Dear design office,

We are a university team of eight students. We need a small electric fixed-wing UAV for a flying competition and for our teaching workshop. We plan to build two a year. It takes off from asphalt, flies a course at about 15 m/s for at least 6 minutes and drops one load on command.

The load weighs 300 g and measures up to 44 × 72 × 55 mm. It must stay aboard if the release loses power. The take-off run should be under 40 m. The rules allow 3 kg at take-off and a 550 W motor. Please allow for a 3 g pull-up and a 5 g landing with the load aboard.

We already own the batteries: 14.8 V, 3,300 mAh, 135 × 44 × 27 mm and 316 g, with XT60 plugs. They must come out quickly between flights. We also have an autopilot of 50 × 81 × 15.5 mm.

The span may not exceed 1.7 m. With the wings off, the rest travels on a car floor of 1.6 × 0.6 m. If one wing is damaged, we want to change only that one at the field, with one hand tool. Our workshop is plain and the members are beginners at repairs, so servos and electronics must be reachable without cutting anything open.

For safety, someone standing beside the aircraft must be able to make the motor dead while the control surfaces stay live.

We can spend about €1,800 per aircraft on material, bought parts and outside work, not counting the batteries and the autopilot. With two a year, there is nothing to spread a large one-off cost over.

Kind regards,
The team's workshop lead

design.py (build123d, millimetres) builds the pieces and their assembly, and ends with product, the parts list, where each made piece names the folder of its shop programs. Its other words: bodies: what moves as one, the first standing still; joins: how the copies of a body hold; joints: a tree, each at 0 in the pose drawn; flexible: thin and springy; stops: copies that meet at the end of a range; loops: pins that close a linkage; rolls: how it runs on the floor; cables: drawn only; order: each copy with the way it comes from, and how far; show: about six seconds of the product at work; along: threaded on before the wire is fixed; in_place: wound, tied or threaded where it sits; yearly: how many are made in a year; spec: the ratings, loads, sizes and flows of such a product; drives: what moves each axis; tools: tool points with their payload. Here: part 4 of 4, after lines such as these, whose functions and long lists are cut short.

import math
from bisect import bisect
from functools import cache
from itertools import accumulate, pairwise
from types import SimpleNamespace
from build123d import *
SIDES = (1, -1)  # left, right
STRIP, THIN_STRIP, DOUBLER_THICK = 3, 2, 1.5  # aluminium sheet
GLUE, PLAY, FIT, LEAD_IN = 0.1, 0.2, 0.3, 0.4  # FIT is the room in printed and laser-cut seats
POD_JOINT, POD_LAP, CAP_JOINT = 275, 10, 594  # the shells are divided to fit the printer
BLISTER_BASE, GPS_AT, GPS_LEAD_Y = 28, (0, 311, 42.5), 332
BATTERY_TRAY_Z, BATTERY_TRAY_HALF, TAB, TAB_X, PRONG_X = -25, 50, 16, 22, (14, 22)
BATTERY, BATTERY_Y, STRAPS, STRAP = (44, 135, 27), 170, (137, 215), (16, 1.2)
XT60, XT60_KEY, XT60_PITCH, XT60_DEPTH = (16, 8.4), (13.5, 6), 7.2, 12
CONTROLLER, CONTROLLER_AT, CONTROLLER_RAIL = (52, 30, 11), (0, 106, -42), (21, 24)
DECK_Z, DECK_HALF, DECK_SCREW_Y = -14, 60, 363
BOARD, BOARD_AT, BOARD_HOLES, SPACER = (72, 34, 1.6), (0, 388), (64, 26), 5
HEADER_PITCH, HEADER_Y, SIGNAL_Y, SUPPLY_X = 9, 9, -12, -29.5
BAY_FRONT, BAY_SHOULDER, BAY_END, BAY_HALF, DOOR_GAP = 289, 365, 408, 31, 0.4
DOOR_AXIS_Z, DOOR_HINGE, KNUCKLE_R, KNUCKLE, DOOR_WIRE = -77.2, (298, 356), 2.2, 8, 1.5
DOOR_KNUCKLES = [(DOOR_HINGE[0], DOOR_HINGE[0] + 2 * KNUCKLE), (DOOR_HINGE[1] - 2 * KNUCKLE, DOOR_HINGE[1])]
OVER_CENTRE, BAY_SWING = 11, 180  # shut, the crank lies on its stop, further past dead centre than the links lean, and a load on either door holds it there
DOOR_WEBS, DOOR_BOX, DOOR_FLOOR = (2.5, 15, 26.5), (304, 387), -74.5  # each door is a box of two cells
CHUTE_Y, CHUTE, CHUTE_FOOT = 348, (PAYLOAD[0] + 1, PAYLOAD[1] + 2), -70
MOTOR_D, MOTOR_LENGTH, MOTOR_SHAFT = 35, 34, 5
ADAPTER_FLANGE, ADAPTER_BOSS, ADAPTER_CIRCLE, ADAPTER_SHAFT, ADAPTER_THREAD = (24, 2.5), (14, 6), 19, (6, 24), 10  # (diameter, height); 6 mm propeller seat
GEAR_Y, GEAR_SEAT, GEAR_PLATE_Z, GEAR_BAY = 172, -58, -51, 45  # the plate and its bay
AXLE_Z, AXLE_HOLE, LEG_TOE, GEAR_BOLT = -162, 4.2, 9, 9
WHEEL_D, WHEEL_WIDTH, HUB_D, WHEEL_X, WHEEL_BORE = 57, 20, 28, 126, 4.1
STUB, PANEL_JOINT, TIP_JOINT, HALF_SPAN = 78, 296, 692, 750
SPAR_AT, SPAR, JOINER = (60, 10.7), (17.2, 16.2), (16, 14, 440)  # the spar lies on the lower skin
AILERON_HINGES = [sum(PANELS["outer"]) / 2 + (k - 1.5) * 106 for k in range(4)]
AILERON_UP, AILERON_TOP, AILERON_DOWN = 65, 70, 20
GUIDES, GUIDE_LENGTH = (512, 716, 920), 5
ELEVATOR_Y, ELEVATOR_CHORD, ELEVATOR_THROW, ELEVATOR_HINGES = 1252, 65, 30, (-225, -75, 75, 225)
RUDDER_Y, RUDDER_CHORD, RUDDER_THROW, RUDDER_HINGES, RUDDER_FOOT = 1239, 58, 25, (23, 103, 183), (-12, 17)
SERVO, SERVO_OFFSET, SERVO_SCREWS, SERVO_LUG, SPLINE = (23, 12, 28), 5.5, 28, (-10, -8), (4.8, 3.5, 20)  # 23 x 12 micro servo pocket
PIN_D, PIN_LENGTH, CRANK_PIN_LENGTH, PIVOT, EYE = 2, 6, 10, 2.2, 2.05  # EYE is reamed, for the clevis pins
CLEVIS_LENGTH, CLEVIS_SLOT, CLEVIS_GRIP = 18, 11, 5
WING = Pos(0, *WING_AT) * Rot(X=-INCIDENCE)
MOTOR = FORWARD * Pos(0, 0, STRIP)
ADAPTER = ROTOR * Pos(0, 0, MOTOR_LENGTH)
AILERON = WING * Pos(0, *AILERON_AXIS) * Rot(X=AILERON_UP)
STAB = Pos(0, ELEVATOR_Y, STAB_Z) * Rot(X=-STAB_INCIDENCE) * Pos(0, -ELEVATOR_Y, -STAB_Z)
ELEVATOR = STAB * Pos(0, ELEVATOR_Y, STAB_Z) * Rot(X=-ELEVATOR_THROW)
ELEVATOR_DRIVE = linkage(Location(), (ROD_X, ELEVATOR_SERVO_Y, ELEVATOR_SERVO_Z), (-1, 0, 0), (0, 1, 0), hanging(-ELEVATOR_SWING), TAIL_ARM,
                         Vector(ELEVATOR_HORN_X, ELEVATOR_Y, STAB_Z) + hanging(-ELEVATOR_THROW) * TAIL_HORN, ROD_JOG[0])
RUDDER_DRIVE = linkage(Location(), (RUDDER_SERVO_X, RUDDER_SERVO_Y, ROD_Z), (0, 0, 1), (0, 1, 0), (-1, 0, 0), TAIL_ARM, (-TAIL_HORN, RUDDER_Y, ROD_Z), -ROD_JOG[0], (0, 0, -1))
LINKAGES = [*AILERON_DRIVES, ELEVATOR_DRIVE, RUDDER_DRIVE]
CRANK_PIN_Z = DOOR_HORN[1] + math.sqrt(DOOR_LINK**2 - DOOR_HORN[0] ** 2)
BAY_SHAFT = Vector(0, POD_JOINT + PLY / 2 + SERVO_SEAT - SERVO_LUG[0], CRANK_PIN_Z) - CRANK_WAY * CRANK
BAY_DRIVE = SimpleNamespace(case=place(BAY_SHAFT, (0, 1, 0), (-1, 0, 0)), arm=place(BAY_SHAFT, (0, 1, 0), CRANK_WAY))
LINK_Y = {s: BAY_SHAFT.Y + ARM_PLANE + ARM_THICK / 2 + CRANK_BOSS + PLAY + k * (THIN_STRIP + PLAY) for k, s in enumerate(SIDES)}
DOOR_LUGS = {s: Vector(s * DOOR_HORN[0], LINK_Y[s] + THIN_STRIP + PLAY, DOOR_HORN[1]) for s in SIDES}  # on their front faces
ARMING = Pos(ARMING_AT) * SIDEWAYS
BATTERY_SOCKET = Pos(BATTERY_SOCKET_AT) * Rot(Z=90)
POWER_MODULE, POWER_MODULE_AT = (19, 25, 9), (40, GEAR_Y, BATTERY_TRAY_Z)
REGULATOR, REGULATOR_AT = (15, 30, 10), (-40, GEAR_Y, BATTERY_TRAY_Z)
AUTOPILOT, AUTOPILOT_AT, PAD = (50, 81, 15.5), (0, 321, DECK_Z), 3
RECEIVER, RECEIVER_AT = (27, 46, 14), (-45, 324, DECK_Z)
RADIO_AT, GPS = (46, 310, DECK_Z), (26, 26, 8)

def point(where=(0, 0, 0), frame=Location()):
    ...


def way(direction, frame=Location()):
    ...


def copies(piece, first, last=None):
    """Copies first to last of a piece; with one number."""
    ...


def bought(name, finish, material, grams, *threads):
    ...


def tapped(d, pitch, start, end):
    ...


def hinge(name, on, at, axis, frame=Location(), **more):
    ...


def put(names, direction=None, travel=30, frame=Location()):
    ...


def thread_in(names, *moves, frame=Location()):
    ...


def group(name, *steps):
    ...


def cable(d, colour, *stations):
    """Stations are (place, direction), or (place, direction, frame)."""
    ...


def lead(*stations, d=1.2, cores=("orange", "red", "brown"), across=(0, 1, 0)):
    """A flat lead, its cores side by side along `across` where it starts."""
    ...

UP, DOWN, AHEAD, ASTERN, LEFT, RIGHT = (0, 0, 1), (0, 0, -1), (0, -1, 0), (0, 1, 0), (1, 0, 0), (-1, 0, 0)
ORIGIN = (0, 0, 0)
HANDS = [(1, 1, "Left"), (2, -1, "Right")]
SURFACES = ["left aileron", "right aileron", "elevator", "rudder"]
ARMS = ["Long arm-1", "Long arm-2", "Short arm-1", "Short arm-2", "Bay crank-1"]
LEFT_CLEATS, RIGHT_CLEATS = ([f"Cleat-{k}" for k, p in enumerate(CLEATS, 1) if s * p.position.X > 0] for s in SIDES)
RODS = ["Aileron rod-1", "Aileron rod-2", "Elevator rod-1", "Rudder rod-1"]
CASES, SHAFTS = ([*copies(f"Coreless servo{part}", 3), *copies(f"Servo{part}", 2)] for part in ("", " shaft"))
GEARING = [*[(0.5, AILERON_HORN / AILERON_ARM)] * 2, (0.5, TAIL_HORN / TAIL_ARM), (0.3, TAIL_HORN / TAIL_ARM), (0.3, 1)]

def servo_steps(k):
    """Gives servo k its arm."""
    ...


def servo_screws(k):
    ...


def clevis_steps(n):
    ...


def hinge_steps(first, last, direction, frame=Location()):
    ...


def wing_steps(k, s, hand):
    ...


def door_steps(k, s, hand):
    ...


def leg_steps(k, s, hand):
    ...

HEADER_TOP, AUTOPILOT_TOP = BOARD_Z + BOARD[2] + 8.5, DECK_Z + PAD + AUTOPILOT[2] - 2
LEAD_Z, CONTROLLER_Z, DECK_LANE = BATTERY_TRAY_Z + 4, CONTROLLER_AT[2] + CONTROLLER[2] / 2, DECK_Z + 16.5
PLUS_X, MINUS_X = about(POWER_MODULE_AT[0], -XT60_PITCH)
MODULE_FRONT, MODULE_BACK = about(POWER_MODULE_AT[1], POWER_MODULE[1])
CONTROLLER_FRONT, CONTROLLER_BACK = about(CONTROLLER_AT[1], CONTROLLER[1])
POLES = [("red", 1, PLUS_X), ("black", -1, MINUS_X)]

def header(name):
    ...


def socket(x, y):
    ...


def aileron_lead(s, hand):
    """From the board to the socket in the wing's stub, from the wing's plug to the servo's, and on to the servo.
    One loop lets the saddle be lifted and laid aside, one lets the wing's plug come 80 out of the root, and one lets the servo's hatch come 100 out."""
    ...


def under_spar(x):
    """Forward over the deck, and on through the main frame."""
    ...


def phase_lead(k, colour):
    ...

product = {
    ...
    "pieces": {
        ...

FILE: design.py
        "Battery socket": bought("XT60 panel connector, male, shrouded, keyed, 60 A", "yellow plastic", "PA6", 5),
        "Battery plug": bought("XT60 connector, female, keyed, 60 A", "yellow plastic", "PA6", 3.5),
        "Power module": bought("current sensor 90 A with 5.3 V 3 A regulator", "dark grey plastic", "FR4", 12),
        "Servo regulator": bought("switching regulator 14.8 V to 5.5 V 7 A, short-circuit proof", "#2f6f4f plastic", "FR4", 11),
        "Arming socket": bought("XT60 panel socket, female, 60 A", "yellow plastic", "PA6", 5),
        "Arming plug": bought("XT60 arming plug with 50 A fuse", "#b02a24 plastic", "PA6", 14),
        "Speed controller": bought("brushless speed controller 14.8 V 60 A with low-voltage cut-off and opto-coupled input", "#c03028 plastic", "FR4", 46),
        "Damping pad": bought("self-adhesive damping foam 3 mm", "dark grey foam", "foam", 1.5),
        "Autopilot": bought("autopilot 5 V with inertial sensors and barometer", "black plastic", "ABS", 38),
        "Receiver": bought("2.4 GHz receiver 5 V with failsafe", "dark grey plastic", "ABS", 13),
        "Telemetry radio": bought("telemetry radio 433 MHz 5 V with antenna", "black plastic", "ABS", 18),
        "GPS": bought("satellite receiver with compass 5 V", "#c8b090 plastic", "FR4", 13),
        "Board spacer": bought("nylon spacer 6 x 3.2 x 5", "white plastic", "PA6", 0.1),
        "Firewall nut": bought("blind nut M3", "zinc steel", "steel", 0.8, tapped(3, 0.5, (0, 0, 0.8), (0, 0, -5.5))),
        "Gear nut": bought("blind nut M4", "zinc steel", "steel", 1.5, tapped(4, 0.7, (0, 0, 0.8), (0, 0, -5.5))),
        **{name: {"bought": standard} for standard, names in {
            "MAGNET 6x3": ["Magnet"], "INSERT M3x4": ["Insert"], "ISO7380 M3x8": ["Seam screw"], "ISO7380 M3x10": ["Leg screw"], "ISO7380 M3x14": ["Board screw"],
            "ISO7380 M3x16": ["Wing screw"], "ISO7380 M4x20": ["Gear screw"], "ISO7380 M4x35": ["Axle"], "ISO4762 M3x10": ["Mount screw"],
            "ISO4762 M2.5x6": ["Adapter screw"], "ISO10642 M3x8": ["Motor screw"], "ISO7045 M2x5": ["Arm screw"], "ISO7045 M2x8": ["Link screw"], "ISO4026 M3x3": ["Tiller screw"],
            "TAPPING 2.2x6.5": ["Hatch screw", "Servo screw", "Skid screw", "Stabiliser screw", "Socket screw", "Blister screw", "Cleat screw"],
            "DIN1587 M6": ["Prop nut"], "ISO4032 M2": ["Clevis nut"], "ISO4032 M4": ["Axle nut"], "ISO10511 M3": ["Leg nut", "Board nut"], "ISO10511 M4": ["Axle lock nut"],
            "ISO10511 M2": ["Link nut"], "ISO7089 M3": ["Stabiliser washer"], "ISO7089 M4": ["Axle washer"]}.items() for name in names},
    },
    "bodies": {
        "airframe": ["Nose belly-1"],
        "propeller": ["Motor bell-1", *copies("Bearing inner ring", 2), "Shaft clip-1", "Prop adapter-1", *copies("Adapter screw", 4), "Propeller-1", "Prop washer-1", "Prop nut-1"],
        **{f"{hand.lower()} wheel": [f"Tyre-{k}", f"Wheel hub-{k}"] for k, _, hand in HANDS},
        **{f"{hand.lower()} aileron": [f"{hand} aileron-1", f"Aileron horn-{k}", *copies("Hinge eye", 4 * k - 3, 4 * k)] for k, _, hand in HANDS},
        "elevator": ["Elevator-1", "Elevator horn-1", *copies("Hinge eye", 9, 12)],
        "rudder": ["Rudder-1", "Rudder post-1", "Tiller-1", "Tiller screw-1", *copies("Hinge eye", 13, 15)],
        **{f"{name} arm": [SHAFTS[k - 1], ARMS[k - 1], f"Arm screw-{k}"] for k, name in enumerate(SURFACES, 1)},
        **{f"{name} rod": [RODS[k - 1], *(copy for piece in ("Clevis", "Clevis pin", "Clevis nut") for copy in copies(piece, 2 * k - 1, 2 * k))] for k, name in enumerate(SURFACES, 1)},
        "bay": [SHAFTS[4], "Bay crank-1", "Arm screw-5", "Crank pin-1"],
        **{f"{hand.lower()} door": [f"{hand} door-1", f"Link bush-{k}", f"Link screw-{k}", f"Link nut-{k}"] for k, _, hand in HANDS},
        **{f"{hand.lower()} link": [f"Door link-{k}"] for k, _, hand in HANDS},
    },
    # Screws in metal threads have threadlock, and the leads are soldered or plugged at their ends
    "joins": [
        # Epoxy; the electronic units and their plugs sit on foam tape, which peels off
        *[[f"{piece}-1", f"{other}-1", "glue"] for piece, others in {
            "Nose belly": ["Rear belly", "Nose top", "Firewall", "Firewall backer", "Nose frame", "Front gear frame", "Rear gear frame", "Gear plate", "Speed controller"],
            "Firewall backer": ["Firewall", "Battery tray", "Grommet"],
            "Nose top": ["Firewall", "Firewall backer", "Nose frame", "Main frame"],
            "Rear belly": ["Main frame", "Rear frame", "Front boom frame", "Rear boom frame", "Boom socket"],
            "Boom socket": ["Front boom frame", "Rear boom frame", "Boom", "Boom pin"],
            "Boom": ["Sleeve guide"],
            "Gear plate": ["Front gear frame", "Rear gear frame"],
            "Battery tray": ["Nose frame", "Front gear frame", "Rear gear frame", "Main frame", "Power module", "Servo regulator", "Socket stand"],
            "Deck": ["Damping pad", "Receiver", "Telemetry radio"],
            "Autopilot": ["Damping pad"],
            "Main frame": ["Servo seat"],
            "Wing saddle": ["Centre sleeve", "GPS"],
            "Tail mount": ["Boom", "Stabiliser", "Stabiliser spar", "Fin", "Fin post"],
            "Stabiliser": ["Stabiliser spar", "Fin"],
            "Fin": ["Fin post"],
            "Elevator": ["Elevator horn"],
            "Rudder": ["Rudder post"]}.items() for other in others],
        *[[f"{piece}-{k}", f"{other}-1", "glue"] for k in (1, 2) for piece, others in {
            "Bay wall": ["Rear gear frame", "Battery tray", "Main frame", "Rear frame", "Front boom frame", "Rear boom frame", "Rear belly"], "Rod sleeve": ["Tail mount"],
            "Bay partition": ["Deck"], "Bay cheek": ["Deck"], "Door wire": ["Rear belly"]}.items() for other in others],
        *[[cheek, partition, "glue"] for cheek in copies("Bay cheek", 2) for partition in copies("Bay partition", 2)],
        *[[sleeve, guide, "glue"] for sleeve in copies("Rod sleeve", 2) for guide in copies("Sleeve guide", len(GUIDES))],
        *[[a, b, "glue"] for k, _, hand in HANDS for a, others in {
            f"{hand} inner panel-1": [f"{hand} outer panel-1", f"Spar-{k}", f"Root rib-{k}", f"Lower skin-{k}", f"Inner wrap-{k}", f"Root pin-{k}", f"Wing tongue-{k}"],
            f"{hand} outer panel-1": [f"Spar-{k}", f"Lower skin-{k}", f"Outer wrap-{k}", f"{hand} tip-1", f"Servo frame-{k}", *copies("Hinge fork", 4 * k - 3, 4 * k)],
            "Wing saddle-1": [f"Wing socket-{k}"],
            f"Root rib-{k}": [f"Spar-{k}", f"Inner wrap-{k}", f"Root pin-{k}", f"Wing tongue-{k}"],
            f"Lower skin-{k}": [f"Servo frame-{k}", f"Spar-{k}"],
            f"Lower facing-{k}": [f"Lower skin-{k}", f"Inner wrap-{k}", f"Outer wrap-{k}"],
            CASES[k - 1]: [f"Servo plug-{k}"],
            f"Spar-{k}": [f"{hand} tip-1", f"Joiner stop-{k}"],
            f"{hand} aileron-1": [f"Aileron horn-{k}", *copies("Hinge eye", 4 * k - 3, 4 * k)]}.items() for b in others],
        *[[a, b, "glue"] for a, others in {
            "Stabiliser spar-1": copies("Hinge fork", 9, 12), "Elevator-1": copies("Hinge eye", 9, 12), "Fin post-1": copies("Hinge fork", 13, 15),
            "Rudder-1": copies("Hinge eye", 13, 15), "Nose top-1": copies("Magnet", 4), "Hatch-1": copies("Magnet", 5, 8),
            "Firewall backer-1": copies("Firewall nut", 4), "Gear plate-1": copies("Gear nut", 4), "Tail mount-1": ["Boom pin-2"], "Boom-1": copies("Boom pin", 2),
            "Bay wall-1": LEFT_CLEATS, "Bay wall-2": RIGHT_CLEATS}.items() for b in others],
        *[[f"Magnet-{k}", f"Magnet-{k + 4}", "magnet"] for k in range(1, 5)],
        # The inserts are knurled and melted in, the crank's pin is grooved, the clevis pins snap in, and the plugs hold by their sprung contacts; all are drawn smooth
        *[[a, b, "press"] for a, others in {
            "Wing saddle-1": copies("Insert", 4), "Rear belly-1": copies("Insert", 5, 6), "Boom socket-1": copies("Insert", 7, 8), "Battery socket-1": ["Battery plug-1"],
            "Motor base-1": copies("Bearing outer ring", 2), "Motor bell-1": copies("Bearing inner ring", 2), "Arming socket-1": ["Arming plug-1"],
            "Wing socket-1": ["Wing plug-1"], "Wing socket-2": ["Wing plug-2"], "Bay crank-1": ["Crank pin-1"], **{clevis: [pin] for clevis, pin in zip(copies("Clevis", 8), copies("Clevis pin", 8))}}.items() for b in others],
        *[[strap, held, "tie"] for strap in copies("Battery strap", 2) for held in ("Battery-1", "Battery tray-1")],  # closed by hook and loop
    ],
    "joints": [
        hinge("propeller", "airframe", (0, 0, MOTOR_LENGTH / 2), UP, MOTOR),
        *[hinge(f"{hand.lower()} wheel", "airframe", (s * WHEEL_X, GEAR_Y, AXLE_Z), LEFT) for _, s, hand in HANDS],
        *[hinge(f"{hand.lower()} aileron", "airframe", (s * AILERON_HINGES[1], 0, 0), LEFT, AILERON, range=[-AILERON_UP - AILERON_DOWN, AILERON_TOP - AILERON_UP]) for _, s, hand in HANDS],
        hinge("elevator", "airframe", (ELEVATOR_HINGES[2], 0, 0), LEFT, ELEVATOR, range=[0, 2 * ELEVATOR_THROW]),
        hinge("rudder", "airframe", (0, RUDDER_Y, RUDDER_HINGES[1]), UP, range=[-RUDDER_THROW, RUDDER_THROW]),
        *[hinge(f"{name} arm", "airframe", ORIGIN, UP, drive.arm) for name, drive in zip(SURFACES, LINKAGES)],
        *[hinge(f"{name} rod", f"{name} arm", ORIGIN, UP, drive.clevises[0]) for name, drive in zip(SURFACES, LINKAGES)],
        hinge("bay", "airframe", BAY_SHAFT, ASTERN, range=[0, BAY_SWING]),
        *[hinge(f"{hand.lower()} door", "airframe", (s * BAY_HALF, sum(DOOR_KNUCKLES[0]) / 2, DOOR_AXIS_Z), (0, -s, 0)) for _, s, hand in HANDS],
        *[hinge(f"{hand.lower()} link", "bay", (0, LINK_Y[s] + THIN_STRIP / 2, CRANK_PIN_Z), ASTERN) for _, s, hand in HANDS],
    ],
    "stops": [{"joint": "bay", "at": 0, "between": ["Bay crank-1", "Servo seat-1"]}],
    "loops": [
        *[{"between": [f"{name} rod", name], "at": point(ORIGIN, drive.clevises[1]), "axis": way(UP, drive.clevises[1])} for name, drive in zip(SURFACES, LINKAGES)],
        *[{"between": [f"{hand.lower()} link", f"{hand.lower()} door"], "at": point(DOOR_LUGS[s] - (0, PLAY + THIN_STRIP / 2, 0)), "axis": way(ASTERN)} for _, s, hand in HANDS],
    ],
    "drives": [
        {"joint": "propeller", "by": ["Motor stator-1", "Motor bell-1"], "rated": 0.4, "peak": 0.5, "speed": 54000},
        *[{"joint": name, "by": [servo_case, shaft], "rated": round(stall * ratio / 2, 3), "peak": round(stall * ratio, 3), "speed": round(500 / ratio, -1)}
          for name, servo_case, shaft, (stall, ratio) in zip([*SURFACES, "bay"], CASES, SHAFTS, GEARING)],
    ],
    "tools": [{"on": "Left door-1", "at": point((DOOR_WEBS[1], CHUTE_Y, DOOR_FLOOR)), "payload_kg": 0.3}],
    # Electrics
    # 14.8 V: battery - its female XT60 - male panel connector - power module. There the supply divides, and the controls are fed ahead of the arming plug.
    # 14.8 V, 37 A at full power: power module - arming plug with its 50 A fuse - speed controller (60 A) - three phase leads - motor.
    #   With the plug out or the fuse blown only the motor is dead; the receiver's failsafe and the low-voltage cut-off close the throttle.
    # 5.5 V, 7 A: power module - servo regulator - keyed two-pin plug - servo board - five servos, each by its three-core lead. Stalled they draw 6.1 A: ailerons and elevator 1.5 each, rudder and bay 0.8.
    #   The ailerons' leads plug together on the servos and at the wing roots, where the plug hangs loose on its lead and is pushed home by hand before the wing is.
    # 5.3 V, 3 A: power module - autopilot, which feeds the receiver, the telemetry radio and the GPS. Their leads of four to six cores are drawn with three
    # Signals: autopilot - seven-core ribbon - servo board - five servos and the speed controller. The servos hold their own potentiometers.
    "cables": [
        *[cable(3.5, colour, ((5 + 3 * e, BATTERY_Y + BATTERY[1] / 2, -10), ASTERN), ((9 + 3 * e, 249, 6), UP), ((21 + 2 * e, 229 + 3 * e, 32), (0.7, -1, 0.1)),
                ((e * XT60_PITCH / 2, 0, 18), DOWN, BATTERY_SOCKET)) for colour, e, _ in POLES],
        *[cable(3.5, colour, ((e * XT60_PITCH / 2, 0, -XT60_DEPTH), DOWN, BATTERY_SOCKET), ((41 + 2 * e, 207 + 3 * e, LEAD_Z + 1), (0.4, -1, -0.1)), ((x, MODULE_BACK, LEAD_Z), AHEAD))
          for colour, e, x in POLES],
        cable(3.5, "red", ((PLUS_X, MODULE_FRONT, LEAD_Z), AHEAD), ((PLUS_X - 1, 144, LEAD_Z), AHEAD), ((XT60_PITCH / 2, 0, -XT60_DEPTH), UP, ARMING)),
        cable(3.5, "red", ((-XT60_PITCH / 2, 0, -XT60_DEPTH), DOWN, ARMING), ((39, 115, -26), (-1, -1, -1.2)), ((CONTROLLER[0] / 2, CONTROLLER_AT[1], CONTROLLER_Z), RIGHT)),
        cable(3.5, "black", ((MINUS_X, MODULE_FRONT, LEAD_Z), AHEAD), ((MINUS_X, 146, LEAD_Z), AHEAD), ((33, 134, -27), (-0.6, -1, -1)), ((22, CONTROLLER_BACK, CONTROLLER_Z), AHEAD)),
        *[phase_lead(k, colour) for k, colour in ((-1, "black"), (0, "blue"), (1, "red"))],
        *lead(((POWER_MODULE_AT[0] - POWER_MODULE[0] / 2, GEAR_Y, LEAD_Z), RIGHT), ((26, GEAR_Y, -26), DOWN), ((20, GEAR_Y, -31), RIGHT), ((-20, GEAR_Y, -31), RIGHT), ((-26, GEAR_Y, -26), UP),
              ((REGULATOR_AT[0] + REGULATOR[0] / 2, GEAR_Y, LEAD_Z), RIGHT), d=1.5, cores=("black", "red")),
        *lead(((SUPPLY_X, BOARD_AT[1], HEADER_TOP + 1), UP), ((-33, 378, 10), AHEAD), *under_spar(-34), ((REGULATOR_AT[0], 215, LEAD_Z + 2), AHEAD),
              ((REGULATOR_AT[0], REGULATOR_AT[1] + REGULATOR[1] / 2, LEAD_Z), AHEAD), d=2, cores=("black", "red"), across=LEFT),
        *lead(header("speed controller"), ((-23, 386, 10), AHEAD), *under_spar(-28), ((-28, GEAR_Y, -13), AHEAD), ((-33, 134, -26), (0, -1, -1)), ((-22, CONTROLLER_BACK, CONTROLLER_Z), AHEAD),
              cores=("orange", "brown")),
        *lead(((*POWER_MODULE_AT[:2], BATTERY_TRAY_Z + POWER_MODULE[2]), UP), ((46, 190, -2), ASTERN), ((44, 240, 2), ASTERN), ((22, 280, 13), (-0.5, 1, 0)), socket(14, -30)),
        *lead(((0, BOARD_AT[1] + SIGNAL_Y, HEADER_TOP - 1.5), UP), ((0, 371, 5), AHEAD), ((0, AUTOPILOT_AT[1] + AUTOPILOT[1] / 2, -2), (0, -1, -1)), d=1, cores=["grey"] * 7, across=LEFT),
        *lead(((RECEIVER_AT[0], RECEIVER_AT[1] - 18, DECK_Z + RECEIVER[2]), UP), ((-30, 304, 14), LEFT), socket(-14, -18)),
        *lead(((RADIO_AT[0], RADIO_AT[1] - 5, DECK_Z + 11), UP), ((30, 304, 14), RIGHT), socket(14, -18)),
        # The GPS's lead lies in a loop, so that the saddle can be lifted and laid aside.
        *lead(((0, GPS_AT[1] + GPS[1] / 2, GPS_AT[2] + 5), ASTERN), ((0, GPS_LEAD_Y, 38), DOWN), ((-14, 338, 25), RIGHT), ((-34, 318, 23), AHEAD), ((-16, 294, 24), LEFT),
              ((16, 294, 24), LEFT), ((34, 318, 23), ASTERN), ((24, 334, 18), (-1, 0, -0.4)), socket(14, 6), across=LEFT),
        *[core for _, s, hand in HANDS for core in aileron_lead(s, hand)],
        *lead(header("rudder"), ((-8, 409, 10), ASTERN), ((-14, 432, -16), (0, 0.3, -1)), ((-14, 436, -56), DOWN), ((-SERVO_OFFSET, SERVO[1] / 2, 3 - SERVO[2]), (0, -1, 0), RUDDER_DRIVE.case)),
        *lead(header("elevator"), ((9, 409, 10), (0.3, 1, 0)), ((30, 440, -20), (0.3, 1, -1)), ((-SERVO_OFFSET - SERVO[0] / 2, 0, 3 - SERVO[2]), (1, 0, 0), ELEVATOR_DRIVE.case)),
        *lead(header("bay"), ((22, 386, 10), (0.4, -1, 0)), *under_spar(28), ((16, 266, -2), (-1, -0.8, -0.4)), ((7, 257, -20), DOWN), ((7, 255, -33), DOWN),
              ((-SERVO_OFFSET, 0, -SERVO[2]), UP, BAY_DRIVE.case)),
    ],
    "order": [
        *[servo_steps(k) for k in (3, 4, 5)],
        group("cradle", put("Servo cradle-1"), put("@servo 3", RIGHT, 50), servo_screws(3), put("@servo 4", UP, 55), servo_screws(4)),
        *[group(f"{name} pushrod", put(RODS[k - 1]), *clevis_steps(2 * k)) for k, name in ((3, "elevator"), (4, "rudder"))],
        group("sleeves", put("Sleeve guide-1"), put(copies("Rod sleeve", 2), ASTERN, 20), put("Sleeve guide-2", ASTERN, 420), put("Sleeve guide-3", ASTERN, 220)),
        group("boom", put("Boom-1"), put("@sleeves", ASTERN, 630), put("Tail mount-1", ASTERN, 65), put("Boom pin-2", UP)),
        group("stabiliser", put("Stabiliser-1"), put("Stabiliser spar-1", ASTERN, 10)),
        group("fin", put("Fin-1"), put("Fin post-1", ASTERN, 10)),
        group("elevator", put("Elevator-1"), put("Elevator horn-1", DOWN, 10, ELEVATOR)),
        group("socket", put("Boom socket-1"), put(copies("Insert", 7, 8), UP, 15)),
        # The frames, keels and tail are built and rigged in the open, and then lowered into the belly as one.
        group("frames", put("Gear plate-1"), put(copies("Gear nut", 4), UP, 10), put("Front gear frame-1", AHEAD, 10), put("Rear gear frame-1", ASTERN, 10), put("Battery tray-1", UP),
              put("Nose frame-1", AHEAD, 70), put("Main frame-1", ASTERN, 10), put(["Power module-1", "Servo regulator-1"], UP, 70), put("Socket stand-1", DOWN, 90),
              put("Battery socket-1", UP, 60), put(copies("Socket screw", 3, 4), UP, 60),
              put("Servo seat-1", ASTERN), put("@servo 5", ASTERN, 40), servo_screws(5), put(copies("Bay wall", 2), ASTERN, 90),
              put("Rear frame-1", ASTERN, 170), put("Front boom frame-1", ASTERN, 60), put("Rear boom frame-1", ASTERN, 10),
              *[thread_in(cleats, (-4 * s, 0, 0), (0, 0, 120)) for s, cleats in zip(SIDES, (LEFT_CLEATS, RIGHT_CLEATS))],
              put("@socket", ASTERN, 75), put("@boom", ASTERN, 160), put("Boom pin-1", UP, 100), put("@cradle", UP, 130), put(copies("Cleat screw", 3, 5), UP, 110),
              put("@elevator pushrod", ASTERN, 770), thread_in("Clevis nut-5", (0, -8, 0), (0, 0, -60)),
              thread_in("Clevis-5", (0, -CLEVIS_GRIP - 0.3, 0), (0, 0, -60)), thread_in("Clevis pin-5", (-8, 0, 0), (0, 0, 100)),
              put("@rudder pushrod", ASTERN, 800), thread_in("Clevis nut-7", (0, -8, 0), (-10, 0, 0), (0, 0, 100)),
              thread_in("Clevis-7", (0, -CLEVIS_GRIP - 0.3, 0), (-10, 0, 0), (0, 0, 100)), put("Clevis pin-7", UP, 100),
              put("@stabiliser", UP, 30, STAB), put(copies("Stabiliser washer", 2), UP, 20, STAB), put(copies("Stabiliser screw", 2), UP, 25, STAB), put("@fin", UP, 30),
              put("Tiller-1", ASTERN), put("Rudder post-1", UP, 260), put("Tiller screw-1", ASTERN), put("Clevis pin-8", DOWN, 50),
              *hinge_steps(9, 12, ASTERN, STAB), *hinge_steps(13, 15, ASTERN), put("Rudder-1", ASTERN, 50), put("@elevator", ASTERN, 40, ELEVATOR),
              thread_in("Clevis pin-6", (-6.5, 0, 0), (0, 0, -50)), put("Skid-1", DOWN), put("Skid strap-1", DOWN, 60), put(copies("Skid screw", 2), DOWN, 60)),
        group("chute", put("Bay partition-1"), put(copies("Bay cheek", 2), ASTERN, 10), put("Bay partition-2", ASTERN, 10)),
        group("deck", put("Deck-1"), put("@chute", DOWN, 10), put(["Damping pad-1", "Receiver-1", "Telemetry radio-1"], UP), put("Autopilot-1", UP), put(copies("Board spacer", 4), UP),
              put("Servo board-1", UP), put(copies("Board screw", 4), UP), put(copies("Board nut", 4), DOWN, 60)),
        # The motor is bought assembled; its parts are put one by one
        # A tube through the open base backs the front bearing's inner ring as the shaft is pressed in. The rear bearing follows, pushed on both its rings.
        group("motor", put("Motor base-1"), put(["Bearing outer ring-2", "Bearing inner ring-2"], AHEAD, 10), put("Motor stator-1", AHEAD), put("Motor bell-1", AHEAD, 40),
              put(["Bearing outer ring-1", "Bearing inner ring-1"], ASTERN, 10), {"put": ["Shaft clip-1"], "in_place": "opened"},
              put("Cross mount-1", ASTERN, 10), put(copies("Motor screw", 4), ASTERN, 15), put("Prop adapter-1", AHEAD, 10), put(copies("Adapter screw", 4), AHEAD)),
        group("firewall", put("Firewall-1"), put("Firewall backer-1", ASTERN, 10), put([*copies("Firewall nut", 4), "Grommet-1"], ASTERN, 10), put("@motor", AHEAD, 10), put(copies("Mount screw", 4), AHEAD, 70)),
        group("nose top", put("Nose top-1"), put(copies("Magnet", 4), UP, 15)),
        group("hatch", put("Hatch-1"), put(copies("Magnet", 5, 8), DOWN, 10)),
        group("saddle", put("Wing saddle-1"), put(copies("Insert", 2), LEFT, 20), put(copies("Insert", 3, 4), RIGHT, 20), put("Centre sleeve-1", LEFT, 160),
              put("Wing socket-1", LEFT, 15), put("Wing socket-2", RIGHT, 15), put("GPS-1", UP, 15), put("Blister-1", UP, 20), put(copies("Blister screw", 2), DOWN, 60)),
        *[step for hand in HANDS for step in (*wing_steps(*hand), *leg_steps(*hand), *door_steps(*hand))],
        put("Nose belly-1"),
        put("Rear belly-1", ASTERN, 2 * POD_LAP),
        put(copies("Insert", 5, 6), UP, 15),
        put("Speed controller-1", UP, 60),
        put("Arming socket-1", LEFT, 20),
        put(copies("Socket screw", 2), LEFT, 15),
        put("@left door", DOWN, 70),
        thread_in("@right door", (0, 0, -12), (-6, 0, 0), (0, 0, -60)),
        thread_in(copies("Door wire", 2), (0, -76, 0), (0, 0, -30)),
        put("@frames", UP, 130),
        thread_in("Crank pin-1", (0, CRANK_PIN_LENGTH + 2, 0), (0, 0, 90)),
        put("@deck", UP, 120),
        put(copies("Cleat screw", 2), UP, 70),
        put("@firewall", AHEAD, 20),
        put("@nose top", UP, 70),
        put("@saddle", UP, 70),
        put(copies("Seam screw", 2), LEFT, 20),
        put(copies("Seam screw", 3, 4), RIGHT, 20),
        put(copies("Seam screw", 5, 8), UP, 60),
        put(["@left leg", "@right leg"], DOWN, 40),
        put("Gear cover-1", DOWN, 140),
        put(copies("Gear screw", 4), DOWN, 140),
        put("Wing joiner-1", LEFT, 500),
        put("Wing plug-1", LEFT, 20),
        put("Wing plug-2", RIGHT, 20),
        put("@left wing", LEFT, 340),
        put("@right wing", RIGHT, 340),
        put(copies("Wing screw", 2), UP, 50, WING),
        put("Battery-1", UP, 80),
        {"put": copies("Battery strap", 2), "in_place": "threaded"},
        put("Battery plug-1", UP, 70),
        put("@hatch", UP, 20),
        put("Propeller-1", AHEAD),
        put("Prop washer-1", AHEAD, 15),
        put("Prop nut-1", AHEAD, 15),
        put("Arming plug-1", LEFT, 20),
    ],
    "show": [
        {"move": {"left aileron": -AILERON_UP, "right aileron": -AILERON_UP, "elevator": ELEVATOR_THROW, "propeller": 360}, "seconds": 1},
        {"move": {"left aileron": -AILERON_UP - AILERON_DOWN, "right aileron": -40, "rudder": RUDDER_THROW, "elevator": 2 * ELEVATOR_THROW, "propeller": 1440, "roll": 100}, "seconds": 1.2, "steady": True},
        {"move": {"left aileron": -40, "right aileron": -AILERON_UP - AILERON_DOWN, "rudder": -RUDDER_THROW, "elevator": 10, "propeller": 2880, "roll": 350}, "seconds": 1.2, "steady": True},
        {"move": {"left aileron": -AILERON_UP, "right aileron": -AILERON_UP, "rudder": 0, "elevator": ELEVATOR_THROW, "bay": BAY_SWING, "propeller": 4320, "roll": 650}, "seconds": 1.3, "steady": True},
        {"move": {"left aileron": 0, "right aileron": 0, "elevator": 0, "bay": 0, "propeller": 5040, "roll": 800}, "seconds": 1.3},
    ],
    "rolls": {"along": [0, -1, 0], "wheels": [[f"{hand.lower()} wheel", f"Tyre-{k}"] for k, _, hand in HANDS]},
    "spec": {
        "grams": 1900,
        "size": [2 * HALF_SPAN, None, None],
        "volts": 14.8,
        "watts": 550,
        "loads": [  # static thrust, a 3 g pull-up and a 5 g landing, at 2.5 kg with the payload
            {"on": "Prop adapter-1", "newtons": 23, "way": way(AHEAD), "at": point((0, 0, ADAPTER_BOSS[1]), ADAPTER)},
            *[{"on": f"Spar-{k}", "newtons": 37, "way": way(UP), "at": point((s * HALF_SPAN / 2, *SPAR_AT), WING)} for k, s, _ in HANDS],
            {"on": "Axle-1", "newtons": 61, "way": list(UP), "at": point((WHEEL_X, GEAR_Y, AXLE_Z))},
        ],
    },
}
